We present a tabletop companion robot to customers and lend it out for home use.
We need working units that people can switch on, handle and keep on a desk.

1. Product: a companion robot that stays where it is put, with a lit face, a mood lamp and a chamber for a scent pod. It should read as a small creature from every side.
2. Volume and cost: 10 a year, at no more than 1,500 euros each with all one-off costs shared over the first ten.
3. Size: at most 180 mm wide, 250 mm deep and 400 mm high, with anything that opens standing open. Mass at most 1.2 kg without the adapter.
4. Supply: our 5 V, 2 A adapter with its 5.5 x 2.1 mm barrel plug. Draw in use: 7.5 W.
5. Face: it blinks, looks about and shows the setting being changed. Switched off, it is plain and dark.
6. Lamp: soft amber light to both sides and the back.
7. Sound: speech and chimes for a listener at the desk.
8. Scent: about 20 litres of air a minute past the pod and into the room, without heat. A pod may leak 2 ml; none of it may reach the electrics.
9. Pod change: the chamber is normally covered. One finger, with no more than 5 N, opens it; the cover then opens gently by itself and stays open. The pod comes out without tools, and what holds it can be washed.
10. Settings: stepped through and confirmed by hand at the front, without a phone. Using any control must not tip the robot or slide it.
11. Handling: people lift it with one hand round the middle. A squeeze of 20 N on the flanks must not open a joint.
12. Repair: it opens with ordinary hand tools and without damage. No screws show from the front.

The designer's answer:

**What the brief loads**

Three cases shape the structure: a finger on the front control, a finger on the chamber release, and a 20 N squeeze on the flanks. I estimate the mass at about 1 kg, or 9.8 N, with its centre 62 mm ahead of the rear feet.

With the control 151 mm up, a push of 9.8 × 62 / 151 = 4.0 N lifts the front feet. That low figure decides the control.

**Pod on top, electrics below**

A rear drawer for the pod at 250 mm height would tip the robot at a pull of 9.8 × 62 / 250 = 2.4 N. A chamber in the crown is worked by pressing down, between the feet, and gravity seats the pod. The price is liquid above electrics, so the air duct under the chamber has a closed floor. It holds π × 18.7² × 2.8 mm, about 3 ml, before anything reaches its lowest opening. Loose oil would still spill when the robot is carried, so a felt disc 2.5 mm thick lies on that floor. Of its 2.7 ml the fibres fill about 0.6, which leaves 2.1 ml of pores, and 2.4 ml in all below the opening.

The body is a barrel with 2.4 mm walls, divided at 115 and 232 mm height. The face, speaker and control share one removable front panel. The lamp takes the sides and back.

**Four feet**

I compare a tripod, one foot in front, on the same stance. Its tipping line passes 27 mm from the centre of mass; four feet give 68 mm sideways. At 280 mm height that is a side push of 0.95 N against 2.4 N, so I take four.

The rear feet stand as far back as the plate that ties the legs can go and still be lowered past the bosses in the bottom shell. With them 10 mm further forward, 3.4 N at the control would tip the robot.

The legs splay by 30 degrees and are turned from ABS. One M4 screw each clamps them through the bottom shell to a bent plate of 1.5 mm steel. With half the weight on one foot, the moment at the screw is about 5 N × 35 mm. The tab there, 10.5 mm wide beside the hole, sees 44 MPa, which mild steel carries easily. Dowels stop the legs unscrewing, and rubber pads give grip.

A ball tail finishes the figure from behind. It hangs beyond the rear feet, so it is printed hollow with a 1.6 mm wall.

**A knob that cannot push the robot over**

A ball knob turns for stepping and pushes for confirming. An encoder with its own push switch needs 4 to 6 N, which reaches the 4.0 N limit or passes it. I split the two jobs: an EC11 encoder without a switch takes the turning, and a keyboard switch of 0.65 N takes the push.

The ball sits on a brass driver running in an acetal bush. A cross pin in the driver lies on the encoder shaft's flat, turns it and slides along it. The switch starts 0.6 mm pressed and the knob travels 2.6 mm. At 3.2 mm the ball's stem lands in the aluminium collar, so blows miss the switch, whose travel ends at 3.6 mm or later.

**A lid that opens itself**

A motor would need gearing, current and a stall guard. A torsion spring with an oil damper needs none. The spring gives 23.5 N mm with the lid shut and 6 open; the lid's weight takes about 14 g × 32 mm, or 4.4 N mm. The stop is at 92 degrees, where the spring still holds it.

Magnets hold the lid shut with 110 N mm. The release must overcome 110 + 4.4 − 23.5 = 91 N mm at a 56.5 mm lever, which is 1.6 N. A rocker multiplies travel by 13.5 / 8 = 1.7, so that costs 2.7 N at the button; the return springs add a little over 1 N.

The 3.2 mm stroke becomes 5.4 mm of lift. The same lifter raises the pod by 4.4 mm, so its flange clears the deck and can be pinched.

**Air without heat**

An axial fan is simpler to mount, but the path has several bends and narrow slots. A 40 × 10 mm blower rated at 80 Pa suits it better. The pod's floor slots total 105 mm², so 20 L/min passes at 3.2 m/s and a dynamic pressure of 6 Pa. Air leaves round the shut lid through a gap about 1 mm wide at its narrowest.

The blower's own motor needs about 0.2 mN m at 5,000 rpm and can give 0.5. A Hall switch tells when the lid is open, so that the fan can stop. The stainless cup hangs loose by its rim and lifts out for washing.

**Light and eyes**

LEDs facing the shade would sit close behind it and risk showing as dots. Three boards of four amber LEDs shine upward instead, between a white chassis and a 2 mm opal shade. The LEDs sit in a row 5 mm from the chassis core. Further out they would shine straight into flanks drawn in for the grip, and show as dots; the lamp may lose some evenness by it.

One large display behind the face would have to span both eyes, 65.5 mm. Two 1.3 inch screens do the same with less dark picture to hide. A smoked pane covers them; it passes a third of the light, so room light returns at about a ninth. Black adhesive film masks all but the eye openings.

**Holding the shade against a squeeze**

Glue would hold the shade but spoil repair. A tongue along its edge runs in a groove in each side shell, and ten props from the crown stand behind its top edge. Four screws fix it at the foot. A deep rib with gussets carries each groove to the shell's screws.

**Making ten**

Even a simple mould at 5,000 euros would add 500 euros to each of ten robots, a third of the price for one piece. So the shells, chassis, deck, duct, lid and button are sintered in PA12, which allows hooks, grooves and bosses without tooling. Fits for dowels and hinge are drilled afterwards. The two side shells are one shape.

Shade, bezel, ribbed panel and pod are printed in resin. Collar, bush, driver, ball, legs and cup are turned. Rocker and lifter are milled from acetal. Flat metal, acrylic, film, felt and foam are laser-cut.

Springs are wound from stainless wire, and the seven circuit boards are FR4. Blower, speaker, screens, encoder, switch, damper, jack, magnets and fasteners are bought.

**Leads that cast no shadow**

Behind the shade the leads run inside the chassis core, except for their short ends at the lamp boards. Supply and speaker have plugs that no other lead has. The front panel's three leads are clipped to the left wall with enough slack for the panel to stand open while they are plugged in.

**Building and opening it**

Legs and plate go on the bottom shell, then the wired chassis, side shells and shade. The felt is pressed into the duct before the lifter goes in over it. The crown takes deck and lid from above, is turned over for button, duct and blower, and is lowered on dowels. The loaded front panel hooks in at the top and takes two screws at the foot. A ribbed panel held by magnets covers these, and the ball follows. Cup and pod drop in last. For repair, the ball, ribbed panel and two screws come off.

**Check against the brief**

- Creature from every side: face, knob, legs and tail provide it; to be judged on the first unit.
- Volume: met in principle, since no piece needs a mould; a few need drilling jigs.
- Cost: not costed. Printing, laser cutting, one side-shell shape and bought mechanisms serve it. Before release, prices for pieces, bought parts and assembly, plus a tenth of all one-off costs, must be added up against the 1,500 euros.
- Size: met, 153 mm wide over the feet, 217 deep from ball to tail, 347 high with the lid open.
- Mass: estimated at 1,000 g, above my own 900 g budget but inside 1.2 kg; to be weighed before the ballast is sized, since that may use up the rest.
- Supply: the jack fits the plug. Lamps 3.3 W, fan 0.5, eyes 0.5 and speaker 2 leave 1.2 W for controller and losses; 7.5 W is to be tested.
- Face, lamp and sound: functions provided; dark look, evenness and loudness to be tested.
- Scent: 20 L/min is to be tested. Leak: the duct's floor holds 2.4 ml with its felt in and the robot upright, but whether oil creeps out along the lifter's foot is to be tested. Carried, loose oil would spill: 2 ml stand 1.8 mm deep, 1 mm below an opening 18.7 mm from the centre, so 3 degrees of tilt are enough. The felt's pores take 2.1 ml, little more than the leak; whether it soaks up the 2 ml and keeps them when tilted is to be tested. It needs changing after a leak: with the cup out and the button held down, tweezers draw it from under the lifter's foot.
- Pod change: about 4 N by sum, friction to be tested. Gentle opening to be tested. The lid stays open and the cup washes; the duct can only be wiped. The pod stays raised only while the button is held.
- Settings: met for the knob's normal push, 0.9 N at the stop against 4.0 N to tip and, at a friction of 0.5, about 4.9 N to slide. Missed for a hard shove, which still rocks the robot. The pads must grip better and ballast go in low down, within what weighing leaves under 1.2 kg, by estimate 200 g, until the hardest push measured in use neither tips nor slides it. Ballast alone lifts the sliding limit only to 0.5 × 11.8 = 5.9 N and, placed 100 mm ahead of the rear feet, the tipping limit to (9.8 × 62 + 2 × 100) / 151 = 5.3 N. If the measured push is harder, the rear legs need new sockets that bring their feet still further back.
- Squeeze: to be tested. I expect the seam to move about 0.35 mm, mostly play. The one-hand grip is missed for small hands: it spans 140 mm, and a hand that slips drops a kilogram. The shade's flanks must be drawn in at grip height. How far, a test with small hands has to show; how the shade's edge and its grooves follow has then to be worked out.
- Repair: met; the two rear screws show only from behind.

The lamp boards are their own heat sinks and run warm, which also needs a test.

To the buyer: the model that follows still has the old pads, no ballast and the wide flanks. All of these hold up its release, so please lend out no unit before they are changed.

design.py (build123d, millimetres) builds the pieces and their assembly, and ends with product, the parts list, where each made piece names the folder of its shop programs. Its other words: bodies: what moves as one, the first standing still; joins: how the copies of a body hold; joints: a tree, each at 0 in the pose drawn; after: joints that move first; loose: taken away before the rest moves; stops: copies that meet at the end of a range; couples: gears, screws, belts and cables; followers: pushed along until they touch; springs: their two ends; cables: drawn only; order: each copy with the way it comes from, and how far; show: about six seconds of the product at work; yearly: how many are made in a year; spec: the ratings, loads, sizes and flows of such a product; turn: leaves its place by turning; drives: what moves each axis; tools: tool points with their payload. Part 1 of 3:

FILE: design.py
"""Tabletop character robot: lit face, ball knob, wrap-round lamp shade, and a scent pod chamber under a sprung lid."""

import functools
import math

from build123d import *


# Body: a rounded rectangle whose corner radius swells along one arc from face to back
FACE_Y = -54
BACK_Y, BACK_R = 66, 10  # flat back and its edge radius
CORNER_X, LOW_Z, HIGH_Z, CORNER_R = 15, 95, 236, 45  # the four corner axes; radius at the face
MID_Z = (LOW_Z + HIGH_Z) / 2
APEX_Y, ARC_R = 3, 180
LOW_SEAM, HIGH_SEAM, REVEAL = 115, 232, 0.4
RIM_PROUD, RIM_BEVEL_W = 0.8, 4.2  # the rim round the front panel slopes inward
RIM_Y = FACE_Y - RIM_PROUD
SEAM_PIN_X, SEAM_PIN_Y, SEAM_PIN_L = 58, -50.3, 8  # a dowel across each seam
WALL, GAP = 2.4, 0.25  # shell wall, and play between printed pieces
FAR = 400  # length of a cut that goes right through

# Shade
SHADE_Y, SHADE_LOW, SHADE_HIGH = -27.5, 83, 257.5
SHADE_LOW_R, SHADE_HIGH_R = 10, 22
SHADE_APEX_Y, SHADE_PROUD, SHADE_T = 5.5, 0.7, 2
TONGUE, TONGUE_T, TONGUE_LEAD, SHADE_LUG_T = 3, 1.6, 0.8, 3
BACKING = WALL + 2 * GAP + TONGUE_T  # from the skin to what catches the tongue from behind
LIP_T, STIFFENER_T, GUSSETS = 1.6, 2, 4  # the side shell's groove, and the ladder of ribs that carries it
PROP_YS, BACK_PROP_X, PROP_W, PROP_LAP = (-4, 12, 28, 44), 14, 6, 3  # ribs that hang from the crown behind the tongue
RECESS = 4  # the bottom shell steps in behind the shade

# Screws in nylon: thread, pilot hole, clearance hole, boss
BIG, BIG_PILOT, BIG_CLEAR, BIG_BOSS, BIG_WELL = 2.9, 2.3, 3.3, 8, 6.4
SMALL, SMALL_PILOT, SMALL_CLEAR, SMALL_BOSS = 2.2, 1.75, 2.5, 5.5
PILOT_DEPTH, SMALL_DEPTH, M4_CLEAR = 9, 6, 4.5
PIN_D, PIN_TIGHT, PIN_HOLE, LEAD_IN = 2, 1.95, 2.05, 0.5  # 2 mm dowels: their press and slip holes
SPIGOT_R, SPIGOT_H, SPIGOT_PLAY = 3, 1, 0.05  # cones that centre chassis and shade on the floor screws' bosses

# Front panel and what holds it
PANEL_R, PANEL_T, PANEL_RIM = 40, 4, 4.5
PANEL_BACK = FACE_Y + PANEL_T
LEDGE_BACK = PANEL_BACK + WALL
HOOK_X, HOOK_W, HOOK_Z, HOOK_T, HOOK_GRIP = 20.5, 8, 261, 2, 2  # two hooks behind the crown's ledge
FOOT_SCREWS, FOOT_WELL_Y = [(0, 76), (0, 106)], -51.5  # x, z; under the ribbed panel
TAB_X, TAB_Y, TAB_W, TAB_IN, PAD_T = 47.5, -45.2, 9, 7, 2.2  # tabs for the side shells

# Face
FACE_Z, BEZEL_H, BEZEL_W, BEZEL_PROUD = 233.5, 85, 3.3, 1.4
BEZEL_FLANGE, BEZEL_FLANGE_T, BEZEL_SUNK = 4, 1, 2.5
BEZEL_BLEND, BLEND_DEPTH, GRILLE_BLEND = 1.5, 0.6, 0.4  # the panel dips toward the bezel and the grille
WINDOW_T, MASK_T = 2, 0.2
BED_Y = FACE_Y + BEZEL_SUNK - BEZEL_FLANGE_T
EYE_X, EYE_Z, EYE_W, EYE_H = 25, 237, 15.5, 22
SCREEN_W, SCREEN_H, SCREEN_T, SCREEN_ACTIVE, SCREEN_DROP = 26.2, 29.2, 2, 23.4, 1.5  # 1.3 inch panel
FLEX_WAYS, FLEX_PITCH, FLEX_T, FLEX_LAND = 12, 0.7, 0.2, 3  # its flexible lead
SCREEN_LIP, EYE_PAD_W, EYE_PAD_T, EYE_PAD_FITTED, FACE_PILOT_DEPTH = 0.8, 20, 5, 3.7, 5.6
SCREEN_Y = BED_Y + SCREEN_LIP
FACE_BOARD_Y = SCREEN_Y + SCREEN_T + EYE_PAD_FITTED
GRILLE_Z, GRILLE_W, GRILLE_H, GRILLE_R, GRILLE_T, GRILLE_SUNK = 181, 32, 14, 6.5, 0.5, 0.9
MESH_HOLE, MESH_PITCH = 0.9, 1.7

# Speaker
SPEAKER_Z, SPEAKER_D, SPEAKER_RIM, SPEAKER_H = 184.5, 28, 2.5, 6
SPEAKER_EAR_X, SPEAKER_EAR_Y, BOX_DEPTH, BOX_WALL = 20.5, -44, 16, 1.6
FOAM_T, FOAM_FITTED = 1.5, 1

# Ribbed panel and knob
RIBBED_LOW, RIBBED_HIGH, RIBBED_W, RIBBED_T, RIBBED_BEVEL = 63.5, 171, 38.4, 2, 35
RIBS, RIB_PITCH, RIB_H, RIB_LAND, RING_D, RING_H = 11, 3.3, 0.4, 0.2, 34.4, 2.7  # hollow flutes between narrow ridges
NAIL_W, NAIL_H, NAIL_L = 10, 1, 3  # nail notch under the lower end
PEGS, PEG_D, PEG_H = [(0, 91), (0, 126)], 5.4, 1.3  # a magnet in each
KNOB_Z, BALL_Y, BALL_R = 150.7, -77.5, 18.5
STEM_Y, STEM_D, STEM_T, NECK_D = -55.6, 16.6, 3.1, 14
COLLAR_Y, COLLAR_D, COLLAR_L, COLLAR_EDGE, COLLAR_ROUND, COLLAR_DISH = -56.7, 29.6, 12.5, 0.4, 1, 0.8
# The key switch is pressed 0.6 at rest, closes at 2 +/- 0.6 and ends at 3.6 or more; at 3.2 the stem lands in the collar's well, which takes any blow
SWITCH_PRELOAD, PUSH = 0.6, 2.6
WELL_D, WELL_DEPTH = STEM_D + 0.6, STEM_Y + PUSH - COLLAR_Y
COLLAR_BACK = COLLAR_Y + COLLAR_L
COLLAR_SCREW_X, COLLAR_DRILL, COLLAR_TAP, HUB_FLOOR = 11.5, 6.8, 5.2, 2
BUSH_D, BUSH_BORE, BUSH_FLANGE_D, BUSH_FLANGE_T, BUSH_L = 14, 10, 17, 1.5, 8.5
BUSH_PRESS, JOURNAL_PLAY, NOSE_PLAY = 0.08, 0.16, 0.05  # pressing the bush in takes up half of the journal's play
DRIVER_D, DRIVER_HEAD, DRIVER_BORE_L, NOSE_D, NOSE_L = 14, 10.3, 10, 8, 15.5
DISC_D, DISC_T, RELIEF_D, RELIEF_L = 34, 1.5, 8, 2  # the driver's disc presses the key switch; its relief passes over the encoder's bush
DRIVER_Y = COLLAR_BACK + BUSH_FLANGE_T
DRIVE_PIN_S, DRIVE_PIN_L, SLIDE_PLAY = 5.2, 12, 0.1  # behind the thrust face; the pin lies across the shaft's flat and slides along it
SPOT_FACE_D, SPOT_FACE_X = 3, 5.5  # a square start for the drill of the pin's hole; from the axis
BALL_SET_Y, BALL_SET_L, DIMPLE_D, DIMPLE_DEPTH = -65.7, 10, 3.1, 1.8  # goes in dry, and stands as a cross pin in a dimple of the nose
ENCODER_W, ENCODER_L, ENCODER_H, ENCODER_BUSH_D, ENCODER_BUSH_L = 12, 14.4, 6.5, 7, 7  # EC11 encoder, M7 x 0.75 bush
SHAFT_D, SHAFT_L, SHAFT_FLAT, SHAFT_FLAT_L, ENCODER_LUG_X, ENCODER_LEG_PITCH = 6, 15, 4.5, 7, 6.2, 11.2
DRIVE_PIN_OFFSET = SHAFT_FLAT - SHAFT_D / 2 + (SLIDE_PLAY + PIN_D) / 2
SWITCH_W, SWITCH_RIM, SWITCH_BASE, SWITCH_H, SWITCH_TOP = 14, 15.6, 5, 11.6, 15.2  # Cherry MX key switch
SWITCH_SLIDER, SWITCH_PINS = (7, 5.6, 4), [((0, 0), 4), ((-5.08, 0), 1.7), ((5.08, 0), 1.7), ((2.54, 5.08), 1.5), ((-3.81, 2.54), 1.5)]  # three pegs, two terminals: place, hole
SWITCH_OFFSET = 15  # below the axis, where its spring balances the ball's overhang
ENCODER_Y = DRIVER_Y + DRIVER_HEAD + SWITCH_TOP - SWITCH_PRELOAD - ENCODER_H
POST_X, BRACKET_W, BRACKET_HOLE, SHEET_T = 21.5, 14, 2.8, 1.5

# Legs, base plate and tail
FOOT_X, FOOT_FRONT, FOOT_REAR, FOOT_R = 68.5, -55, 60.5, 7.8  # further back, the base plate would not pass the floor screws' bosses
SPLAY, LEG_L, LEG_TOP_R = 30, 67, 11.4
STANCE_Y = (FOOT_FRONT + FOOT_REAR) / 2
SOCKET_FLOOR, SOCKET_R = 3, 13.8
TAP_DEPTH, DRILL_DEPTH = 14, 17  # M4 in the legs
KEY_D, KEY_L, KEY_TIGHT, KEY_HOLE = 3, 10, 2.95, 3.2  # dowels that keep the legs from unscrewing
LEG_KEY_X, LEG_KEY_DEPTH, TAIL_KEY_X, TAIL_KEY_D, TAIL_KEY_L = -6.8, 7.5, 5.2, 2.8, 4  # two pegs do the same for the tail
PAD_D, PAD_H, PAD_POCKET = 6, 2, 6.2  # rubber pad under each foot
PLATE_TAB_W, PLATE_TAB_L, PLATE_BEND_R, PLATE_NECK, PLATE_HOLE = 15, 15, 1.5, 2, 26
INTAKES, INTAKE_PITCH, INTAKE_W, INTAKE_L = 7, 4.5, 2.2, 36
TAIL_Y, TAIL_Z, TAIL_R = 100, 266.5, 21
TAIL_ROOT_D, TAIL_WALL, TAIL_ROOT_L, INSERT_D, INSERT_L = 16, 1.6, 10, 5, 8
JACK_Z, CORD_OUT, CORD_RELIEF = 70.5, 8.5, 20

# Chassis
FLOOR_T, CORE_X, CORE_FRONT, CORE_BACK, CORE_TOP, CORE_R, CORE_T = 2, 42, -32, 44, 250, 12, 1.6
FLOOR_TOP = LOW_SEAM + FLOOR_T
FLOOR_SCREWS = [(side * x, y) for x, y in ((54.5, -21.5), (42, 52)) for side in (1, -1)]
REAR_SCREW_X, REAR_SCREW_Z, REAR_BOSS_Y, REAR_WELL_Y = 27, 265.5, 60, 63
LAMP_X, LAMP_Y, REAR_LAMP_Y, LAMP_STANDOFF, LEAD_HOLE_Z = 52, 15, 54, 3, 135.5
MAIN_Z, MAIN_STANDOFF = 182, 5
CLIP_BORE, CLIP_WALL, CLIP_THROAT, CLIP_L = 5, 1.2, 1.1, 4  # a lead is pressed in wire by wire
CLIPS = {name: (CORE_T + CLIP_BORE / 2 - CORE_X, -14, z) for name, z in (("face", 205), ("speaker", 187), ("knob", 169))}

# Pod chamber
CUP_Y, DECK_Z, DECK_R, OPENING_R, OPENING_DRAFT = 8, 283.3, 31, 32.4, 22
DECK_T, NECK_Z, NECK_R, NECK_OUT_R = 4, 276.5, 29, 36  # the crown's collar under the deck
CUP_STEPS = [(19, 1.8), (16.5, 3.8), (14.2, 6)]  # inside: radius, depth
CUP_ROUND = 0.8  # edges of the steps
CUP_CHAMFER = 0.8  # lead-in at its bottom
CUP_OUTSIDE = [(22, 1.2), (20.2, 5.6), (15.5, 29.5)]  # radius, depth
CUP_FLAT, CUP_FLAT_DEPTH = 18, 3  # the flat that keys the cup
CUP_RIB_R, CUP_DEPTH, FLUTES, SCALLOP_D, SCALLOP_ARC = 13.6, 28, 6, 8, 30  # the ribs clear the pod at any angle
RIB_NOSE = (7.2, 9.2)
CUP_HOLE_D, CUP_HOLE_R, EJECTOR_HOLE, GRIP_D, GRIP_DEPTH = 5, 8, 6.5, 10, 21
CUP_FLOOR = CUP_OUTSIDE[-1][1] - CUP_DEPTH
DECK_SCREW_X, DECK_SCREW_Y = 24.5, 7.5
MAGNET_R, MAGNET_T, MAGNET_SKIN, CATCH_D, CATCH_POCKET, SENSOR_D = 25.7, 2, 0.8, 3, 3.3, 6
CATCH_R, CATCH_ANGLE, PIP_D = 27, 17, 5.2  # a pair of N35 magnets, north up, to each side of the front: 110 N mm shut, 3.6 on the raised lifter
FLANGE_T, FLANGE_R, DUCT_R, DUCT_WALL, DUCT_Z, PAD_ARC = 3, 34, 18.7, 1.6, 238.4, 100
PORT_Z, PORT_H, RISER_D = 246, 8.4, 7  # the air enters the duct above its sump
FELT_T, FELT_GRIP = 2.5, 0.04  # the felt in the sump stays below the way of the lifter's foot
INLET_GAP, GUARD_R, GUARD_POSTS, GUARD_D = 4, 17.5, 24, 1.6  # a ring of posts keeps leads out of the blower
FAN_W, FAN_T, FAN_PITCH, FAN_INLET, OUTLET_W, OUTLET_H = 40, 10, 35, 26, 27, 7  # 4010 blower
FAN_WALL, GASKET_W = (FAN_T - OUTLET_H) / 2, 33
IMPELLER_D, FAN_HUB, FAN_BLADES = 30, 16, 19
FAN_Z = DUCT_Z - INLET_GAP - FAN_T

# Pod
POD_AT = (-19.7, -0.1)
POD_D, POD_H, POD_FLANGE_T, POD_TOP_R, POD_FOOT_R, POD_EDGE = 37, 26, 2.6, 13.5, 11.8, 2.5
FLUTE_R, FLUTE_DEPTH, FLUTE_TOP = 3.6, 1, 17.5
POD_LID_D, POD_LID_T = 35, 0.5
POD_WALL, POD_FLOOR, POD_INLET_R, POD_INLET_W, POD_INLET_ARC, POD_LIP_H, WICK_D, WICK_T = 2, 1.2, 8.1, 2.4, 90, 3.5, 12, 15
POD_DROP = POD_H - POD_FLANGE_T + CUP_STEPS[0][1]  # from the deck to its seat

# Lid: sizes from the hinge axis, lid shut
HINGE_Y, HINGE_Z, LID_OPEN = 39.5, 282.5, 92  # its spring holds it open against the stop
LID_R, LID_BEVEL = 30.4, 37  # shut, its bevel leaves a gap of 1.1 to 1.7 all round: the outlet of the scent
LID_GAP = 1.2  # air way between lid and deck
LID_UNDER = DECK_Z + LID_GAP - HINGE_Z
LID_CENTRE = CUP_Y - HINGE_Y
LINER_R, LINER_T, RECESS_R = 29.6, 1.5, 22
KNUCKLE_W, KNUCKLE_ROOT, KNUCKLE_TIP = 29, -7.2, (-1.1, -4.4)
EASE_W, EASE_ANGLE = 3, 60  # the crown is eased to each side of the knuckle
CHEEK_T, HEEL_L, HEEL_UNDER, LUG_R, LUG_T, BARREL_R = 3, 7.4, -0.6, 2.3, 3.5, 3.9
HINGE_PIN_L, LID_HOLE, BLOCK_H, HINGE_BOX_T, BLOCK_SCREW_Y = 14, 2.2, 9.8, 1.6, 44.5
DAMPER_D, DAMPER_L, DAMPER_RIB, DAMPER_SHAFT_D, DAMPER_FLATS, DAMPER_SHAFT_L = 6, 11, (1, 0.6, 8), 2.8, 2, 2.75  # rib: wide, high, long
DAMPER_SEAT = DAMPER_D + 0.1
CHEEKS = (CHEEK_T - KNUCKLE_W / 2, KNUCKLE_W / 2 - DAMPER_L)  # x of their inner faces; the right one holds the damper
LUGS = (CHEEKS[0] + GAP, CHEEKS[1] - GAP)  # x of their outer faces
SPRING_X, SPRING_ROOM = sum(LUGS) / 2, LUGS[1] - LUGS[0] - 2 * LUG_T
BLOCK_Z = HINGE_Z - BLOCK_H
COIL_WIRE, COIL_R, COIL_PITCH, COIL_TURNS, COIL_LEGS, COIL_PRELOAD = 0.6, 1.7, 0.65, 10, (6.5, 5), 30

# Button, rocker and lifter
BUTTON_Y, BUTTON_L, BUTTON_W = -40, 22, 11
STROKE, BUTTON_SEAT_Z, BUTTON_FLANGE_L, BUTTON_FLANGE_T = 3.2, 281.5, 27, 1.5
GUIDE_X, GUIDE_D, SHELF_Z, SHELF_T = 8.5, 2.6, 264.5, 3.5
SPRING_D, SPRING_WIRE, SPRING_FREE = 4.6, 0.35, 18.5
SPRING_L = BUTTON_SEAT_Z - BUTTON_FLANGE_T - SHELF_Z
ROCKER_Y, ROCKER_Z, ROCKER_T, ROCKER_HUB_R, ROCKER_NOSE_R, ROCKER_PLAY = -32, 264, 4, 3, 2.2, 0.1
ROCKER_TIP_Y, ARM_H, FORK_T, ROCKER_PIN_L = -18.5, 3.4, 3, 10
LIFT = STROKE * (ROCKER_TIP_Y - ROCKER_Y) / (ROCKER_Y - BUTTON_Y)
FINGER_Y, FINGER_W, FINGER_PLAY, EJECTOR_PLAY = -17, 3, 0.7, 1  # play: at rest, under the lid and under the pod
STEM_W, HEAD_H, HEAD_REACH, FOOT_Z, FOOT_H, STEM_PIN_Z, CUT_R = 3.2, 3.2, 3, 243.3, 4, 251, 1.6  # the lifter
STEM_BACK = CUP_Y - DUCT_R - DUCT_WALL - GAP
STEM_PIN_Y = STEM_BACK - STEM_W - 0.15 - PIN_D / 2
EJECTOR_TOP = DECK_Z - POD_DROP - EJECTOR_PLAY

# Boards: length, width, holes, sockets (series and ways, x, y)
BOARD_T, BOARD_R = 1.6, 2
MAIN_BOARD = (70, 80, [(x, y) for x in (-29, 29) for y in (-35, 35)])
LAMP_BOARD = (62, 17, [(-13, 0), (13, 0)])  # its copper is the heat sink of its LEDs and resistors
FACE_BOARD = (76, 46, [(x, y) for x in (-8, 8) for y in (-11, 11)])
KNOB_BOARD = (24, 46, [])
HALL_BOARD = (22, 15, [(-DECK_SCREW_Y, -4), (DECK_SCREW_Y, -4)])
# Like plugs have their pins in a like order: plus, return, signal. Supply and speaker have plugs that no other lead has
MAIN_SOCKETS = {"left lamp": ("PH2", -19, -34), "rear lamp": ("PH2", -6, -34), "supply": ("XH2", 6, -34), "right lamp": ("PH2", 19, -34), "speaker": ("PH4", -29, -2),
                "face": ("PH8", 23.5, 12), "knob": ("PH5", 26, -2), "fan": ("PH3", -27, 26), "hall": ("PH3", 27, 26)}
LAMP_SOCKET, FACE_SOCKET, KNOB_SOCKET, HALL_SOCKET, SPEAKER_SOCKET = ("PH2", 0, -4.5), ("PH8", 0, 0), ("PH5", 0, 11), ("PH3", 0, 3.5), ("PH4", 0, 9)
WIRED = {"PH4": (1, 4)}  # the speaker takes the outer contacts, which no two-way plug can span
SOCKET_SUNK, TAILS_W = 0.6, 2.4  # in the back of the speaker box: the socket's seat, the slot for its tails
SERIES = {"PH": (2, 1.9, 4.5, 6, 8), "XH": (2.5, 2.4, 5.75, 7, 9.8)}  # JST headers: pitch, length beyond the ways, width, height, height when mated
HEADER_NAMES, PLUG_NAMES, PLUG_GRIP = {"PH": "PH-K", "XH": "XH-A"}, {"PH": "PHR", "XH": "XHP"}, 0.04
WIRE_D = 1.2  # AWG 24

BASE = (Align.CENTER, Align.CENTER, Align.MIN)
TOP = (Align.CENTER, Align.CENTER, Align.MAX)


def sin(degrees):
    return math.sin(math.radians(degrees))


def cos(degrees):
    return math.cos(math.radians(degrees))


def polar(radius, degrees, x=0, y=0):
    return x + radius * cos(degrees), y + radius * sin(degrees)


def level(z):
    return Plane.XY.offset(z)


def upright(y):
    """A plane parallel to the face; its normal points to the front."""
    return Plane.XZ.offset(-y)


def block(x0, x1, y0, y1, z0, z1):
    return Solid.make_box(x1 - x0, y1 - y0, z1 - z0, Plane((x0, y0, z0)))


def turned(outline):
    """A solid of revolution about z from (radius, z) corners."""
    with BuildPart() as body:
        with BuildSketch(Plane.XZ):
            with BuildLine():
                Polyline(outline, close=True)
            make_face()
        revolve(axis=Axis.Z)
    return body.part


def drilled(diameter, depth, tapped=0, tap_depth=0):
    """A blind hole down from z = 0 with its drill point, and its thread if it has one."""
    mouth = [(tapped / 2, 0), (tapped / 2, -tap_depth), (diameter / 2, -tap_depth)] if tapped else [(diameter / 2, 0)]
    return turned([(0, 0), *mouth, (diameter / 2, -depth), (0, -depth - diameter / 2 * cos(59) / sin(59))])


def pin_hole(diameter, depth):
    """A printed hole down from z = 0, with a lead-in."""
    return turned([(0, 0), (diameter / 2 + 0.3, 0), (diameter / 2, -0.3), (diameter / 2, -depth), (0, -depth)])


def spigot(play=0):
    """The cone round a floor screw, or with play its seat."""
    return Solid.make_cone(SPIGOT_R + play, SPIGOT_R - SPIGOT_H / 2, SPIGOT_H + 2 * play)


class Header:
    """The sizes of a JST header and its plug, from a kind such as "PH2"."""

    def __init__(self, kind):
        self.kind, self.series, self.ways = kind, kind[:2], int(kind[2:])
        self.pitch, ends, self.width, self.height, self.mated = SERIES[self.series]
        self.length, self.span = self.pitch * self.ways + ends, self.pitch * (self.ways - 1)
        self.wires = [(contact - 1) * self.pitch - self.span / 2 for contact in WIRED.get(kind, range(1, self.ways + 1))]
        self.name, self.plug_name = f"B{self.ways}B-{HEADER_NAMES[self.series]}", f"{PLUG_NAMES[self.series]}-{self.ways}"


# ---------------------------------------------------------------- the skin

def skin_radius(y, inset=0, apex=APEX_Y):
    """From a corner axis to the skin, moved in by inset."""
    return CORNER_R - math.sqrt(ARC_R**2 - (APEX_Y - FACE_Y) ** 2) + math.sqrt((ARC_R - inset) ** 2 - (y - apex) ** 2)


@functools.cache
def profile(inset=0, apex=APEX_Y, front=FACE_Y):
    """Half of the body's plan, x measured from a corner axis."""
    back = BACK_Y - inset
    radius = lambda y: skin_radius(y, inset, apex)
    with BuildSketch() as half:
        with BuildLine():
            Polyline((radius(front), front), (0, front), (0, back), (radius(back), back))
            ThreePointArc((radius(back), back), (radius(apex), apex), (radius(front), front))
        make_face()
        fillet(half.vertices().group_by(Axis.Y)[-1].sort_by(Axis.X)[-1], BACK_R - inset)
    return half.sketch


@functools.cache
def barrel(inset=0, apex=APEX_Y, front=FACE_Y):
    """The whole body as one solid, its surface moved in by inset."""
    half = profile(inset, apex, front).face()
    side = Pos(CORNER_X, 0, HIGH_Z) * half
    roof = Pos(CORNER_X, 0, HIGH_Z) * Rot(0, -90, 0) * half
    with BuildPart() as body:
        revolve(side, Axis((CORNER_X, 0, HIGH_Z), (0, -1, 0)), 90)
        extrude(side, HIGH_Z - MID_Z, dir=(0, 0, -1))
        extrude(roof, CORNER_X, dir=(-1, 0, 0))
        add(block(0, CORNER_X, front, BACK_Y - inset, MID_Z, HIGH_Z))
        mirror(about=Plane.YZ)
        mirror(about=level(MID_Z))
    return body.part


@functools.cache
def shade_window(grow=0):
    """All that lies within the shade's edge, seen from the side."""
    with BuildPart() as window:
        with BuildSketch(Plane.YZ) as edge:
            with Locations((SHADE_Y - grow, SHADE_LOW - grow)):
                Rectangle(FAR, SHADE_HIGH - SHADE_LOW + 2 * grow, align=Align.MIN)
            fillet(edge.vertices().group_by(Axis.Y)[0].sort_by(Axis.X)[0], SHADE_LOW_R + grow)
            fillet(edge.vertices().group_by(Axis.Y)[-1].sort_by(Axis.X)[0], SHADE_HIGH_R + grow)
        extrude(amount=FAR / 2, both=True)
    return window.part


def panel_prism(grow, y0, y1):
    """The front panel's outline, grown all round, from y0 back to y1."""
    radius = PANEL_R + grow
    with BuildPart() as prism:
        with BuildSketch(upright(y1)):
            with Locations((0, MID_Z)):
                RectangleRounded(2 * (CORNER_X + radius), HIGH_Z - LOW_Z + 2 * radius, radius)
        extrude(amount=y1 - y0)
    return prism.part


@functools.cache
def rim_bevel():
    """What the slope of the rim takes away before the front panel."""
    with BuildPart() as bevel:
        for y, radius in ((FACE_Y, PANEL_R + GAP), (RIM_Y, PANEL_R + RIM_BEVEL_W)):
            with BuildSketch(upright(y)):
                with Locations((0, MID_Z)):
                    RectangleRounded(2 * (CORNER_X + radius), HIGH_Z - LOW_Z + 2 * radius, radius)
        loft(ruled=True)
    return bevel.part


def face_outline(inset):
    """The bezel's outer edge, moved in by inset."""
    with BuildSketch() as outline:
        RectangleRounded(2 * (CORNER_X + PANEL_R - inset), BEZEL_H - 2 * inset, PANEL_R - inset)
    return outline.sketch


def opening_radius(z):
    return OPENING_R + (z - DECK_Z) * math.tan(math.radians(OPENING_DRAFT))


# Each leg's frame: origin in the foot's ball, z up the leg, x outward
LEGS = [Pos(math.copysign(FOOT_X, cos(turn)), FOOT_REAR if sin(turn) > 0 else FOOT_FRONT, FOOT_R) * Rot(0, 0, turn) * Rot(0, -SPLAY, 0) for turn in (45, 135, 225, 315)]
PLATE_S = LEG_L + SOCKET_FLOOR  # along a leg, to the underside of the base plate's tab
PLATE_Z = FOOT_R + PLATE_S * cos(SPLAY) - PLATE_TAB_L * sin(SPLAY) - (PLATE_BEND_R + SHEET_T) * (1 - cos(SPLAY))
PLATE_INBOARD = (PLATE_S + PLATE_BEND_R + SHEET_T) * sin(SPLAY) + PLATE_TAB_L * cos(SPLAY)
PLATE_BENDS = [(math.copysign(FOOT_X - PLATE_INBOARD * cos(45), cos(turn)), math.copysign(FOOT_REAR - STANCE_Y - PLATE_INBOARD * sin(45), sin(turn)), turn) for turn in (45, 135, 225, 315)]
LAMPS = [Location((x, y, FLOOR_TOP + LAMP_STANDOFF), (0, 0, turn)) for x, y, turn in ((-LAMP_X, LAMP_Y, 90), (0, REAR_LAMP_Y, 0), (LAMP_X, LAMP_Y, -90))]
MAIN_Y = CORE_BACK - CORE_T - MAIN_STANDOFF
DECK_SCREWS = [(x * DECK_SCREW_X, y * DECK_SCREW_Y) for x in (1, -1) for y in (1, -1)]
FAN_SCREWS = [(x * FAN_PITCH / 2, y * FAN_PITCH / 2) for x in (1, -1) for y in (1, -1)]
SEAM_PINS = [(side * SEAM_PIN_X, SEAM_PIN_Y) for side in (1, -1)]
TAIL_KEYS = [(side * TAIL_KEY_X, 0) for side in (1, -1)]
CATCHES = [polar(CATCH_R, 270 + side * CATCH_ANGLE) for side in (1, -1)]
EYES = [(side * EYE_X, EYE_Z) for side in (1, -1)]
LID_MAGNETS = [*((place, CATCH_POCKET) for place in CATCHES), ((MAGNET_R, 0), SENSOR_D + 0.3)]  # place from the lid's centre, pocket


# ---------------------------------------------------------------- shells, built in the body's frame

def make_bottom_shell():
    with BuildPart() as shell:
        add(barrel(front=RIM_Y) - rim_bevel())
        add(shade_window(GAP) - barrel(RECESS), mode=Mode.SUBTRACT)
        room = barrel(WALL, front=LEDGE_BACK) - (shade_window(GAP + WALL) - barrel(RECESS + WALL))
        add(room, mode=Mode.SUBTRACT)
        split(bisect_by=level(LOW_SEAM), keep=Keep.BOTTOM)
        add(panel_prism(GAP, FACE_Y, PANEL_BACK), mode=Mode.SUBTRACT)
        # Leg sockets
        for leg in LEGS:
            add((leg * Solid.make_cylinder(SOCKET_R, PLATE_S)) & barrel(WALL / 2))
            add(leg * Solid.make_cylinder(LEG_TOP_R + GAP, LEG_L), mode=Mode.SUBTRACT)
            add(leg * Solid.make_cylinder(M4_CLEAR / 2, PLATE_S), mode=Mode.SUBTRACT)
            add(leg * Pos(LEG_KEY_X, 0, LEG_L) * Rot(180, 0, 0) * pin_hole(KEY_HOLE, SOCKET_FLOOR), mode=Mode.SUBTRACT)
        # Bosses for the chassis, each on a web to the wall
        for x, y in FLOOR_SCREWS:
            with BuildPart(mode=Mode.PRIVATE) as boss:
                with Locations(Location((x, y, LOW_SEAM), (0, 0, math.degrees(math.atan2(y, x))))):
                    Cylinder(BIG_BOSS / 2, 14, align=TOP)
                    Box(20, 3, 14, align=(Align.MIN, Align.CENTER, Align.MAX))
            add(boss.part & barrel(RECESS + WALL / 2))
            with Locations((x, y, LOW_SEAM)):
                add(spigot())
                Cylinder(BIG_PILOT / 2, 2 * (PILOT_DEPTH + 1), mode=Mode.SUBTRACT)
        # Dowel holes and tabs for the side shells, and bosses for the front panel
        with Locations(level(LOW_SEAM)), Locations(SEAM_PINS):
            add(pin_hole(PIN_HOLE, SEAM_PIN_L / 2 + 1), mode=Mode.SUBTRACT)
        tabs = [(side * TAB_X, LOW_SEAM + TAB_IN) for side in (1, -1)]
        for x, z in tabs:
            add(block(x - TAB_W / 2, x + TAB_W / 2, TAB_Y, TAB_Y + PILOT_DEPTH, LOW_SEAM, z + TAB_W / 2))
            add(block(x - TAB_W / 2, x + TAB_W / 2, LEDGE_BACK, TAB_Y + PILOT_DEPTH, LOW_SEAM - 10, LOW_SEAM))
        with Locations(upright(TAB_Y)), Locations(tabs):
            Cylinder(BIG_PILOT / 2, PILOT_DEPTH, align=TOP, mode=Mode.SUBTRACT)
        with Locations(upright(PANEL_BACK)), Locations(FOOT_SCREWS):
            Cylinder(BIG_BOSS / 2, PILOT_DEPTH + 1.5, align=TOP)
            Cylinder(BIG_PILOT / 2, PILOT_DEPTH, align=TOP, mode=Mode.SUBTRACT)
        # Air intake, and the hole for the M8 jack
        with BuildSketch():
            with Locations((0, STANCE_Y)), GridLocations(INTAKE_PITCH, 0, INTAKES, 1):
                SlotOverall(INTAKE_L, INTAKE_W, rotation=90)
        extrude(amount=LOW_Z - CORNER_R, mode=Mode.SUBTRACT)
        with Locations(upright(BACK_Y)), Locations((0, JACK_Z)):
            Cylinder(4 + GAP, 2 * WALL, align=BASE, mode=Mode.SUBTRACT)
    return shell.part


def make_side_shell():
    """Alike on both sides: z = 0 lies halfway between the seams."""
    half = (HIGH_SEAM - LOW_SEAM) / 2
    with BuildPart() as shell:
        for inset, reach in ((0, half - REVEAL), (2 * REVEAL, half)):
            with BuildSketch():
                with Locations((CORNER_X, 0)):
                    add(profile(inset, front=FACE_Y + inset if inset else RIM_Y))
                    add(profile(WALL, front=LEDGE_BACK), mode=Mode.SUBTRACT)
            extrude(amount=reach, both=True)
        for z in (half - TAB_IN, TAB_IN - half):
            add(block(TAB_X - TAB_W / 2, CORNER_X + CORNER_R + 1, LEDGE_BACK, TAB_Y, z - TAB_IN, z + TAB_IN))
            with Locations(upright(TAB_Y)), Locations((TAB_X, z)):
                Cylinder(BIG_CLEAR / 2, PAD_T, align=BASE, mode=Mode.SUBTRACT)
        # Groove for the shade's tongue: a lip on a deep rib, with gussets that lead a grip to the pads and tabs
        groove, inner, rail = SHADE_Y - TONGUE - GAP, TAB_X + TAB_W / 2 + GAP, half - FLOOR_T - 1
        with BuildPart(mode=Mode.PRIVATE) as lip:
            with BuildSketch():
                with Locations((CORNER_X, 0)):
                    add(profile(BACKING, front=groove))
                    add(profile(BACKING + LIP_T, front=groove), mode=Mode.SUBTRACT)
                with Locations((inner, groove)):
                    Rectangle(FAR, TONGUE, align=Align.MIN, mode=Mode.INTERSECT)
            extrude(amount=rail, both=True)
            chamfer(lip.edges().filter_by(GeomType.CIRCLE).group_by(SortBy.RADIUS)[-1], TONGUE_LEAD)
        with BuildPart(mode=Mode.PRIVATE) as ladder:
            add(block(inner, FAR, groove - STIFFENER_T, groove, -rail, rail))
            with Locations(upright(groove)), Locations((inner, 0)), GridLocations(0, 2 * (half - TAB_IN) / (GUSSETS - 1), 1, GUSSETS):
                Box(CORNER_R, STIFFENER_T, groove - TAB_Y, align=(Align.MIN, Align.CENTER, Align.MIN))
        add(ladder.part & Pos(0, 0, -MID_Z) * barrel(WALL / 2))
        add(lip.part)
        split(bisect_by=upright(SHADE_Y - GAP))
        add(Pos(0, 0, -MID_Z) * rim_bevel(), mode=Mode.SUBTRACT)
        for z, turn in ((half, 0), (-half, 180)):
            with Locations(Location((SEAM_PIN_X, SEAM_PIN_Y, z), (turn, 0, 0))):
                add(pin_hole(PIN_TIGHT, SEAM_PIN_L / 2), mode=Mode.SUBTRACT)
        add(block(0, CORNER_X + PANEL_R + GAP, FACE_Y, PANEL_BACK, -half, half), mode=Mode.SUBTRACT)
        add(block(0, CORNER_X + PANEL_R - PANEL_RIM + 0.5, FACE_Y, TAB_Y - PAD_T, -half, half), mode=Mode.SUBTRACT)
    return shell.part


def make_crown():
    top = HIGH_Z + 2 * CORNER_R
    with BuildPart() as crown:
        add(barrel(front=RIM_Y) - rim_bevel())
        add(barrel(WALL, front=LEDGE_BACK), mode=Mode.SUBTRACT)
        split(bisect_by=level(HIGH_SEAM))
        with Locations(level(HIGH_SEAM)), Locations(SEAM_PINS):
            add(pin_hole(PIN_HOLE, SEAM_PIN_L / 2 + 1), rotation=(180, 0, 0), mode=Mode.SUBTRACT)
        add(shade_window(GAP), mode=Mode.SUBTRACT)
        add(panel_prism(GAP, FACE_Y, PANEL_BACK), mode=Mode.SUBTRACT)
        add(panel_prism(-PANEL_RIM, PANEL_BACK, LEDGE_BACK), mode=Mode.SUBTRACT)
        # Collar, hinge box, button seat, lugs and bosses grow from the inside of the skin
        with BuildPart(mode=Mode.PRIVATE) as inside:
            with Locations((0, CUP_Y, NECK_Z)):
                Cylinder(NECK_OUT_R, CORNER_R, align=BASE)
            add(block(-KNUCKLE_W / 2 - 3, KNUCKLE_W / 2 + 3, HINGE_Y - 3, HINGE_Y + HEEL_L + 3, BLOCK_Z - HINGE_BOX_T, top))
            with Locations((0, BUTTON_Y, BUTTON_SEAT_Z - BUTTON_FLANGE_T - STROKE)):
                Box(BUTTON_FLANGE_L + 4, BUTTON_W + 5, CORNER_R, align=BASE)
            with Locations(upright(REAR_BOSS_Y)), Locations((REAR_SCREW_X, REAR_SCREW_Z), (-REAR_SCREW_X, REAR_SCREW_Z), (0, TAIL_Z)):
                Cylinder(BIG_WELL / 2 + 1.4, BACK_Y - REAR_BOSS_Y, align=TOP)
            add(block(-REAR_SCREW_X, REAR_SCREW_X, REAR_BOSS_Y, BACK_Y, REAR_SCREW_Z - BIG_WELL / 2, top))  # beam that carries the tail
            for side in (1, -1):
                x0, x1 = sorted((side * (TAB_X - TAB_W / 2), side * 2 * CORNER_R))
                add(block(x0, x1, TAB_Y, TAB_Y + PILOT_DEPTH, HIGH_SEAM, HIGH_SEAM + 5))
            # Props drop behind the top edge of the shade's tongue, along both flanks and at the back
            edge = SHADE_HIGH + TONGUE
            prop = [(0, edge + GAP), (0, edge - PROP_LAP / 2), (-PROP_LAP / 2, edge - PROP_LAP), (-PROP_W / 2, edge - PROP_LAP),
                    (-2 * PROP_W, top), (PROP_W, top), (PROP_W, edge + GAP)]
            planes = [Plane((x, BACK_Y - BACKING, 0), (0, 1, 0), (1, 0, 0)) for x in (BACK_PROP_X, -BACK_PROP_X)]
            for y in PROP_YS:
                x = CORNER_X + math.sqrt(skin_radius(y, BACKING) ** 2 - (edge - HIGH_Z) ** 2)
                planes += [Plane((side * x, y, 0), (side, 0, 0), (0, -side, 0)) for side in (1, -1)]
            with BuildSketch(*planes):
                Polygon(prop, align=None)
            extrude(amount=STIFFENER_T / 2, both=True)
        add(inside.part & barrel(WALL / 2))
        tabs = [(side * TAB_X, HIGH_SEAM - TAB_IN) for side in (1, -1)]
        for x, z in tabs:
            add(block(x - TAB_W / 2, x + TAB_W / 2, TAB_Y, TAB_Y + PILOT_DEPTH, z - TAB_W / 2, HIGH_SEAM))
        with Locations(upright(TAB_Y)), Locations(tabs):
            Cylinder(BIG_PILOT / 2, PILOT_DEPTH, align=TOP, mode=Mode.SUBTRACT)
        # Chamber opening with the deck's ledge; notch for the hinge, eased where the lid swings
        with Locations((0, CUP_Y)):
            add(turned([(0, NECK_Z), (NECK_R, NECK_Z), (NECK_R, DECK_Z - DECK_T), (DECK_R + GAP, DECK_Z - DECK_T), (DECK_R + GAP, DECK_Z),
                        (OPENING_R, DECK_Z), (opening_radius(top), top), (0, top)]), mode=Mode.SUBTRACT)
        notch = KNUCKLE_W / 2 + 2 * GAP
        add(block(-notch, notch, CUP_Y, HINGE_Y + HEEL_L + 1.1, BLOCK_Z, top), mode=Mode.SUBTRACT)
        with Locations((0, BLOCK_SCREW_Y, BLOCK_Z)):
            Cylinder(SMALL_CLEAR / 2, HINGE_BOX_T, align=TOP, mode=Mode.SUBTRACT)
        with BuildSketch(upright(HINGE_Y - 5)):
            with Locations((0, HINGE_Z + GAP)):
                Trapezoid(2 * (notch + EASE_W), EASE_W * math.tan(math.radians(EASE_ANGLE)), EASE_ANGLE, rotation=180, align=(Align.CENTER, Align.MAX))
        extrude(amount=-11, mode=Mode.SUBTRACT)
        # Button: its hole, and the pocket in which its flange runs
        for length, z0, z1 in ((BUTTON_L, BUTTON_SEAT_Z, top), (BUTTON_FLANGE_L, NECK_Z, BUTTON_SEAT_Z)):
            with BuildSketch(level(z0)):
                with Locations((0, BUTTON_Y)):
                    SlotOverall(length + 2 * GAP, BUTTON_W + 2 * GAP)
            extrude(amount=z1 - z0, mode=Mode.SUBTRACT)
        # Back: seat of the tail with holes for its pegs, and two screw wells
        with Locations(upright(BACK_Y)):
            with Locations((0, TAIL_Z)):
                Cylinder(TAIL_ROOT_D / 2, WALL, align=BASE)
                Cylinder(M4_CLEAR / 2, BACK_Y - REAR_BOSS_Y, align=BASE, mode=Mode.SUBTRACT)
                with Locations(TAIL_KEYS):
                    add(pin_hole(KEY_HOLE, TAIL_KEY_L + 1), rotation=(180, 0, 0), mode=Mode.SUBTRACT)
            with Locations((REAR_SCREW_X, REAR_SCREW_Z), (-REAR_SCREW_X, REAR_SCREW_Z)):
                Cylinder(BIG_WELL / 2, BACK_Y - REAR_WELL_Y, align=BASE, mode=Mode.SUBTRACT)
                Cylinder(BIG_CLEAR / 2, BACK_Y - REAR_BOSS_Y, align=BASE, mode=Mode.SUBTRACT)
    return crown.part


def make_shade():
    outside, inside = barrel(-SHADE_PROUD, SHADE_APEX_Y), barrel(SHADE_T - SHADE_PROUD, SHADE_APEX_Y)
    below = block(-FAR, FAR, -FAR, FAR, 0, FLOOR_TOP + 1)
    with BuildPart() as shade:
        add(outside & shade_window())
        # A tongue along the edge runs behind the crown and the side shells
        add((barrel(WALL + GAP) & shade_window(TONGUE)) - below)
        add(inside & (shade_window(-TONGUE) + below), mode=Mode.SUBTRACT)
        add(barrel(WALL + GAP + TONGUE_T), mode=Mode.SUBTRACT)
        # Its lead-in across the back; at the sides the crown's dome closes in on it
        y, z = BACK_Y - WALL - GAP, SHADE_HIGH + TONGUE
        with BuildSketch(Plane.YZ):
            Polygon((y, z), (y - TONGUE_LEAD, z), (y, z - 2 * TONGUE_LEAD), align=None)
        extrude(amount=FAR / 2, both=True, mode=Mode.SUBTRACT)
        with BuildPart(mode=Mode.PRIVATE) as lugs:
            with BuildSketch(level(FLOOR_TOP)):
                for x, y in FLOOR_SCREWS:
                    with Locations(Location((x, y), 90 - math.copysign(90 if y < 0 else 45, x))):
                        Circle(BIG_BOSS / 2)
                        Rectangle(20, BIG_BOSS, align=(Align.MIN, Align.CENTER))
                        Circle(BIG_CLEAR / 2, mode=Mode.SUBTRACT)
            extrude(amount=SHADE_LUG_T)
        add(lugs.part & barrel(SHADE_T / 2 - SHADE_PROUD, SHADE_APEX_Y))
        with Locations(level(FLOOR_TOP)), Locations(FLOOR_SCREWS):
            add(spigot(SPIGOT_PLAY), mode=Mode.SUBTRACT)
    return shade.part


def make_chassis():
    """Lamp floor and a white core that reflects the lamps, carries the main board and leads the air up."""
    with BuildPart() as chassis:
        with BuildSketch(level(LOW_SEAM)):
            with Locations((CORNER_X, 0)):
                add(profile(RECESS, front=CORE_FRONT))
            with Locations((0, CORE_FRONT)):
                Rectangle(CORNER_X, BACK_Y - RECESS - CORE_FRONT, align=Align.MIN)
            mirror(about=Plane.YZ)
            with Locations((0, (CORE_FRONT + CORE_BACK) / 2)):
                RectangleRounded(2 * CORE_X - 24, CORE_BACK - CORE_FRONT - 22, 8, mode=Mode.SUBTRACT)
        extrude(amount=FLOOR_T)
        with Locations(level(LOW_SEAM)), Locations(FLOOR_SCREWS):
            with Locations((0, 0, FLOOR_T)):
                add(spigot())
            add(spigot(SPIGOT_PLAY), mode=Mode.SUBTRACT)
            Cylinder(BIG_CLEAR / 2, FLOOR_T + SPIGOT_H, align=BASE, mode=Mode.SUBTRACT)
        with BuildSketch(level(FLOOR_TOP)):
            with Locations((0, CORE_FRONT)):
                depth = CORE_BACK - CORE_FRONT
                RectangleRounded(2 * CORE_X, 2 * depth, CORE_R)
                RectangleRounded(2 * (CORE_X - CORE_T), 2 * (depth - CORE_T), CORE_R - CORE_T, mode=Mode.SUBTRACT)
                Rectangle(FAR, FAR, align=(Align.CENTER, Align.MAX), mode=Mode.SUBTRACT)
            with Locations((CORE_X - 2.5, CORE_FRONT), (2.5 - CORE_X, CORE_FRONT)):
                Rectangle(5, 2, align=(Align.CENTER, Align.MIN))
        extrude(amount=CORE_TOP - FLOOR_TOP)
        # Two horns reach back to the crown
        for side in (1, -1):
            with BuildSketch(Plane.YZ.offset(side * REAR_SCREW_X)):
                Polygon((CORE_BACK - CORE_T, CORE_TOP - 25), (CORE_BACK, CORE_TOP - 25), (REAR_BOSS_Y, REAR_SCREW_Z - 6), (REAR_BOSS_Y, REAR_SCREW_Z + 3.5),
                        (REAR_BOSS_Y - 10, REAR_SCREW_Z + 3.5), (CORE_BACK - CORE_T, CORE_TOP), align=None)
            extrude(amount=3.5, both=True)
            with Locations(upright(REAR_BOSS_Y)), Locations((side * REAR_SCREW_X, REAR_SCREW_Z)):
                Cylinder(BIG_PILOT / 2, PILOT_DEPTH, align=BASE, mode=Mode.SUBTRACT)
        # A clip on the left wall for each of the front panel's leads
        for x, y, z in CLIPS.values():
            with BuildSketch(upright(y)):
                with Locations((x, z)):
                    Circle(CLIP_BORE / 2 + CLIP_WALL)
                    Circle(CLIP_BORE / 2 - 0.1, mode=Mode.SUBTRACT)
                    Rectangle(CLIP_BORE, CLIP_THROAT, rotation=45, align=(Align.MIN, Align.CENTER), mode=Mode.SUBTRACT)
            extrude(amount=CLIP_L / 2, both=True)
        # Bosses for the boards, and a hole for each lamp's lead
        with Locations(upright(MAIN_Y)), Locations((0, MAIN_Z)), Locations(MAIN_BOARD[2]):
            Cylinder(SMALL_BOSS / 2, MAIN_STANDOFF + 0.5, align=TOP)
            Cylinder(SMALL_PILOT / 2, MAIN_STANDOFF + CORE_T, align=TOP, mode=Mode.SUBTRACT)
        with Locations(LAMPS):
            with Locations(LAMP_BOARD[2]):
                Cylinder(SMALL_BOSS / 2, LAMP_STANDOFF + FLOOR_T + 1.5, align=TOP)
                Cylinder(SMALL_PILOT / 2, LAMP_STANDOFF + FLOOR_T + 1.5, align=TOP, mode=Mode.SUBTRACT)
            with Locations((0, -10, LEAD_HOLE_Z - FLOOR_TOP - LAMP_STANDOFF)):
                Cylinder(4.5, 5, rotation=(90, 0, 0), mode=Mode.SUBTRACT)
    return chassis.part

def make_front_panel():
    with BuildPart() as panel:
        add(panel_prism(0, FACE_Y, PANEL_BACK))
        # Thinned from behind below the face, leaving a rim, a spine and cross ribs
        with BuildPart(mode=Mode.PRIVATE) as pockets:
            add(panel_prism(-PANEL_RIM, FACE_Y + WALL, PANEL_BACK))
            split(bisect_by=level(FACE_Z - BEZEL_H / 2 - 2), keep=Keep.BOTTOM)
            with Locations(upright(PANEL_BACK)):
                with Locations((0, SPEAKER_Z)):
                    Box(RIBBED_W + 12, 2 * (SPEAKER_Z - KNOB_Z) + 36, PANEL_T, mode=Mode.SUBTRACT)
                Box(12, FAR, PANEL_T, mode=Mode.SUBTRACT)
                with Locations([(0, z) for z in (FOOT_SCREWS[0][1], FOOT_SCREWS[1][1], KNOB_Z)]):
                    Box(FAR, 2, PANEL_T, mode=Mode.SUBTRACT)
        add(pockets.part, mode=Mode.SUBTRACT)
        # Face: bed of the window, groove for the bezel, slots that let the lamp light into it
        with BuildSketch(upright(FACE_Y)):
            with Locations((0, FACE_Z)):
                add(face_outline(-GAP))
                Rectangle(FAR, 26)
        extrude(amount=-BEZEL_SUNK, mode=Mode.SUBTRACT)
        for y, grow in ((FACE_Y, BEZEL_BLEND), (FACE_Y + BLEND_DEPTH, 0)):
            with BuildSketch(upright(y)):
                with Locations((0, FACE_Z)):
                    add(face_outline(-GAP - grow))
        loft(ruled=True, mode=Mode.SUBTRACT)
        with BuildSketch(upright(BED_Y)):
            with Locations((0, FACE_Z)):
                add(face_outline(BEZEL_W + BEZEL_FLANGE + GAP))
        extrude(amount=-BEZEL_FLANGE_T)
        with BuildSketch(upright(PANEL_BACK)):
            with Locations((0, FACE_Z + BEZEL_H / 2 - 5.8)):
                SlotOverall(2 * CORNER_X, 2.4)
            with Locations((0, FACE_Z)), GridLocations(2 * (CORNER_X + PANEL_R - 6), 0, 2, 1):
                SlotOverall(12, 2.4, rotation=90)
        extrude(amount=PANEL_T - BEZEL_SUNK, mode=Mode.SUBTRACT)
        # A pocket with a lead-in for each eye's screen; bosses for face board, speaker and encoder
        with Locations(upright(SCREEN_Y)), Locations(EYES):
            Box(SCREEN_ACTIVE + 1, SCREEN_ACTIVE + 1, SCREEN_LIP, align=BASE, mode=Mode.SUBTRACT)
            with Locations((0, -SCREEN_DROP)):
                Box(SCREEN_W + 2 * GAP, SCREEN_H + 2 * GAP, PANEL_T, align=TOP, mode=Mode.SUBTRACT)
        with BuildSketch(upright(PANEL_BACK)):
            with Locations(EYES), Locations((0, -SCREEN_DROP)):
                Rectangle(SCREEN_W + 2 * (GAP + LEAD_IN), SCREEN_H + 2 * (GAP + LEAD_IN))
        extrude(amount=LEAD_IN, taper=45, mode=Mode.SUBTRACT)
        bosses = [(FACE_BOARD_Y, [(x, EYE_Z + z) for x, z in FACE_BOARD[2]], SMALL_BOSS, FACE_PILOT_DEPTH),
                  (SPEAKER_EAR_Y, [(side * SPEAKER_EAR_X, SPEAKER_Z) for side in (1, -1)], SMALL_BOSS, SMALL_DEPTH),
                  (ENCODER_Y - SHEET_T, [(side * POST_X, KNOB_Z) for side in (1, -1)], BIG_BOSS - 1, SMALL_DEPTH)]
        for y, places, diameter, depth in bosses:
            with Locations(upright(y)), Locations(places):
                Cylinder(diameter / 2, y - PANEL_BACK, align=BASE)
                Cylinder(SMALL_PILOT / 2, depth, align=BASE, mode=Mode.SUBTRACT)
        # Two hooks at the top, and wells for the two screws at the foot
        hook_y = LEDGE_BACK + GAP
        for side in (1, -1):
            strip = block(side * HOOK_X - HOOK_W / 2, side * HOOK_X + HOOK_W / 2, PANEL_BACK, 0, HOOK_Z, FAR)
            add(strip & panel_prism(-PANEL_RIM - GAP, PANEL_BACK, hook_y))
            add(strip & panel_prism(HOOK_GRIP - PANEL_RIM, hook_y, hook_y + HOOK_T))
        with Locations(upright(FOOT_WELL_Y)), Locations(FOOT_SCREWS):
            Cylinder(BIG_WELL / 2, PANEL_T, align=BASE, mode=Mode.SUBTRACT)
            Cylinder(BIG_CLEAR / 2, PANEL_T, align=TOP, mode=Mode.SUBTRACT)
        # Grille pocket and sound hole
        with BuildSketch(upright(FACE_Y)):
            with Locations((0, GRILLE_Z)):
                RectangleRounded(GRILLE_W + 2 * GAP, GRILLE_H + 2 * GAP, GRILLE_R + GAP)
        extrude(amount=-GRILLE_SUNK, mode=Mode.SUBTRACT)
        for y, grow in ((FACE_Y, GAP + GRILLE_BLEND), (FACE_Y + GRILLE_BLEND, GAP)):
            with BuildSketch(upright(y)):
                with Locations((0, GRILLE_Z)):
                    RectangleRounded(GRILLE_W + 2 * grow, GRILLE_H + 2 * grow, GRILLE_R + grow)
        loft(ruled=True, mode=Mode.SUBTRACT)
        with BuildSketch(upright(FACE_Y)):
            with Locations((0, GRILLE_Z)):
                SlotOverall(20, 10)
        extrude(amount=-PANEL_T, mode=Mode.SUBTRACT)
        # Hub for the collar; seats for the ribbed panel's pegs, a magnet behind each
        with Locations(upright(COLLAR_BACK + HUB_FLOOR)), Locations((0, KNOB_Z)):
            Cylinder(COLLAR_D / 2 + 2, COLLAR_BACK + HUB_FLOOR - PANEL_BACK, align=BASE)
            Cylinder(BUSH_FLANGE_D / 2 + GAP, HUB_FLOOR, align=BASE, mode=Mode.SUBTRACT)
            with GridLocations(2 * COLLAR_SCREW_X, 0, 2, 1):
                Cylinder(1.4, HUB_FLOOR, align=BASE, mode=Mode.SUBTRACT)
            with Locations((0, 0, HUB_FLOOR)):
                Cylinder(COLLAR_D / 2 + GAP, COLLAR_L, align=BASE, mode=Mode.SUBTRACT)
        with Locations(upright(FACE_Y)), Locations(PEGS):
            Cylinder(PEG_D / 2 + GAP, PEG_H + 0.1, align=TOP, mode=Mode.SUBTRACT)
            Cylinder(CATCH_POCKET / 2, PANEL_T, align=TOP, mode=Mode.SUBTRACT)
    return panel.part


# ---------------------------------------------------------------- legs, base plate, tail

def leg_tangent():
    """Where the leg's cone leaves the foot's ball: radius, z."""
    angle = math.atan2(LEG_L, LEG_TOP_R) - math.acos(FOOT_R / math.hypot(LEG_TOP_R, LEG_L))
    return FOOT_R * math.cos(angle), FOOT_R * math.sin(angle)


def make_leg():
    with BuildPart() as leg:
        with BuildSketch(Plane.XZ):
            with BuildLine():
                RadiusArc((0, -FOOT_R), leg_tangent(), -FOOT_R)
                Polyline(leg_tangent(), (LEG_TOP_R, LEG_L), (0, LEG_L), (0, -FOOT_R))
            make_face()
        revolve(axis=Axis.Z)
        chamfer(leg.edges().filter_by(GeomType.CIRCLE).sort_by(Axis.Z)[-1], 0.4)
        with Locations((0, 0, LEG_L)):
            add(drilled(3.3, DRILL_DEPTH, 4, TAP_DEPTH), mode=Mode.SUBTRACT)
        with Locations((LEG_KEY_X, 0, LEG_L)):
            add(drilled(KEY_TIGHT, LEG_KEY_DEPTH), mode=Mode.SUBTRACT)
        # Pocket for the pad, level with the floor
        with Locations(Rot(0, SPLAY, 0)), Locations((0, 0, PAD_H - FOOT_R)):
            Cylinder(PAD_POCKET / 2, FOOT_R, align=TOP, mode=Mode.SUBTRACT)
    return leg.part


def make_foot_pad():
    """Self-adhesive rubber foot; z = 0 is its glued face."""
    with BuildPart() as pad:
        Cone(PAD_D / 2 - 0.5, PAD_D / 2, PAD_H, align=TOP)
    return pad.part


def tail_tangent():
    """Where the tail's cone meets its ball: radius, z from the root."""
    reach, root = TAIL_Y - BACK_Y, TAIL_ROOT_D / 2
    angle = math.atan2(-reach, root) + math.acos(TAIL_R / math.hypot(root, reach))
    return TAIL_R * math.cos(angle), reach + TAIL_R * math.sin(angle)


def make_tail():
    """Hollow, since its weight hangs high and behind the rear feet; the powder leaves by the hole for its insert."""
    reach, (radius, z) = TAIL_Y - BACK_Y, tail_tangent()
    slope = (radius - TAIL_ROOT_D / 2) / z
    inside = (radius - TAIL_WALL * radius / TAIL_R, z + TAIL_WALL * (reach - z) / TAIL_R)
    with BuildPart() as tail:
        with BuildSketch(Plane.XZ):
            with BuildLine():
                Polyline(inside, (inside[0] - slope * (inside[1] - TAIL_ROOT_L), TAIL_ROOT_L), (INSERT_D / 2, TAIL_ROOT_L), (INSERT_D / 2, 0), (TAIL_ROOT_D / 2, 0), (radius, z))
                outer = RadiusArc((radius, z), (0, reach + TAIL_R), -TAIL_R)
                inner = RadiusArc(inside, (0, reach + TAIL_R - TAIL_WALL), TAIL_WALL - TAIL_R)
                Line(outer @ 1, inner @ 1)
            make_face()
        revolve(axis=Axis.Z)
        with Locations(TAIL_KEYS):
            Cylinder(TAIL_KEY_D / 2, TAIL_KEY_L, align=TOP)
        chamfer(tail.edges().group_by(Axis.Z)[0], LEAD_IN)
    return tail.part


def plate_corners():
    """The base plate's flat middle: the two root corners of each tab."""
    return [polar(PLATE_TAB_W / 2, turn + side, *polar(-PLATE_NECK, turn, x, y)) for x, y, turn in PLATE_BENDS for side in (-90, 90)]


def make_base_plate():
    """Ties the four legs together."""
    with BuildPart() as tab:
        with Locations((-PLATE_NECK, 0, 0)):
            Box(PLATE_NECK, PLATE_TAB_W, SHEET_T, align=(Align.MIN, Align.CENTER, Align.MIN))
        revolve(tab.faces().sort_by(Axis.X)[-1], Axis((0, 0, SHEET_T + PLATE_BEND_R), (0, -1, 0)), SPLAY)
        outer = PLATE_BEND_R + SHEET_T
        with BuildSketch(Plane((outer * sin(SPLAY), 0, outer * (1 - cos(SPLAY))), (cos(SPLAY), 0, sin(SPLAY)), (-sin(SPLAY), 0, cos(SPLAY)))):
            Rectangle(PLATE_TAB_L, PLATE_TAB_W, align=(Align.MIN, Align.CENTER))
            with Locations((PLATE_TAB_L, 0)):
                Circle(PLATE_TAB_W / 2)
                Circle(M4_CLEAR / 2, mode=Mode.SUBTRACT)
        extrude(amount=SHEET_T)
    with BuildPart() as plate:
        with BuildSketch():
            Polygon(plate_corners(), align=None)
            Circle(PLATE_HOLE / 2, mode=Mode.SUBTRACT)
        extrude(amount=SHEET_T)
        with Locations([Location((x, y), turn) for x, y, turn in PLATE_BENDS]):
            add(tab.part)
    return plate.part


# ---------------------------------------------------------------- face, grille and speaker; z points to the front

def make_bezel():
    with BuildPart() as bezel:
        with BuildSketch():
            add(face_outline(0))
            add(face_outline(BEZEL_W), mode=Mode.SUBTRACT)
        extrude(amount=BEZEL_SUNK + BEZEL_PROUD)
        fillet(bezel.edges().group_by(Axis.Z)[-1], 0.8)
        with BuildSketch():
            add(face_outline(BEZEL_W))
            add(face_outline(BEZEL_W + BEZEL_FLANGE), mode=Mode.SUBTRACT)
        extrude(amount=BEZEL_FLANGE_T)
    return bezel.part


def eye_outline():
    """An oval of four arcs, as wide and high as an eye."""
    a, b = EYE_W / 2, EYE_H / 2
    slant = math.hypot(a, b)
    reach = (slant + b - a) / 2
    tip_y, flank_x = b - (slant - reach) * slant / b, a - reach * slant / a
    x, y = polar(b - tip_y, math.degrees(math.atan2(tip_y, -flank_x)), 0, tip_y)
    with BuildSketch() as eye:
        with BuildLine():
            for way in (1, -1):
                ThreePointArc((way * x, -way * y), (way * a, 0), (way * x, way * y))
                ThreePointArc((way * x, way * y), (0, way * b), (-way * x, way * y))
        make_face()
    return eye.sketch


def make_face_window():
    """One unbroken smoked pane: black all over until the eyes light up behind it."""
    with BuildPart() as window:
        extrude(face_outline(BEZEL_W + 0.2), WINDOW_T)
    return window.part


def make_face_mask():
    """Black film, adhesive on both sides: it bonds the window, and hides all behind it but the eyes."""
    with BuildPart() as mask:
        with BuildSketch():
            add(face_outline(BEZEL_W + 0.2))
            with Locations((0, -FACE_Z)), Locations(EYES):
                add(eye_outline(), mode=Mode.SUBTRACT)
        extrude(amount=MASK_T)
    return mask.part


def make_eye():
    """A screen that blinks, looks about and shows the knob's setting; its origin is the middle of its picture."""
    low, board, half = -SCREEN_DROP - SCREEN_H / 2, -SCREEN_T - EYE_PAD_FITTED, (FLEX_WAYS + 1) * FLEX_PITCH / 2
    with BuildPart() as eye:
        with Locations((0, -SCREEN_DROP)):
            Box(SCREEN_W, SCREEN_H, SCREEN_T, align=TOP)
        add(block(-half, half, low, low + FLEX_T, board, -SCREEN_T))
        add(block(-half, half, low - FLEX_LAND, low, board, board + FLEX_T))  # soldered to the face board
    return eye.part


def make_eye_pad():
    """Soft foam that holds a screen on the face board and presses it into its pocket."""
    with BuildPart() as pad:
        with BuildSketch():
            RectangleRounded(EYE_PAD_W, EYE_PAD_W, 2)
        extrude(amount=EYE_PAD_T)
    return pad.part
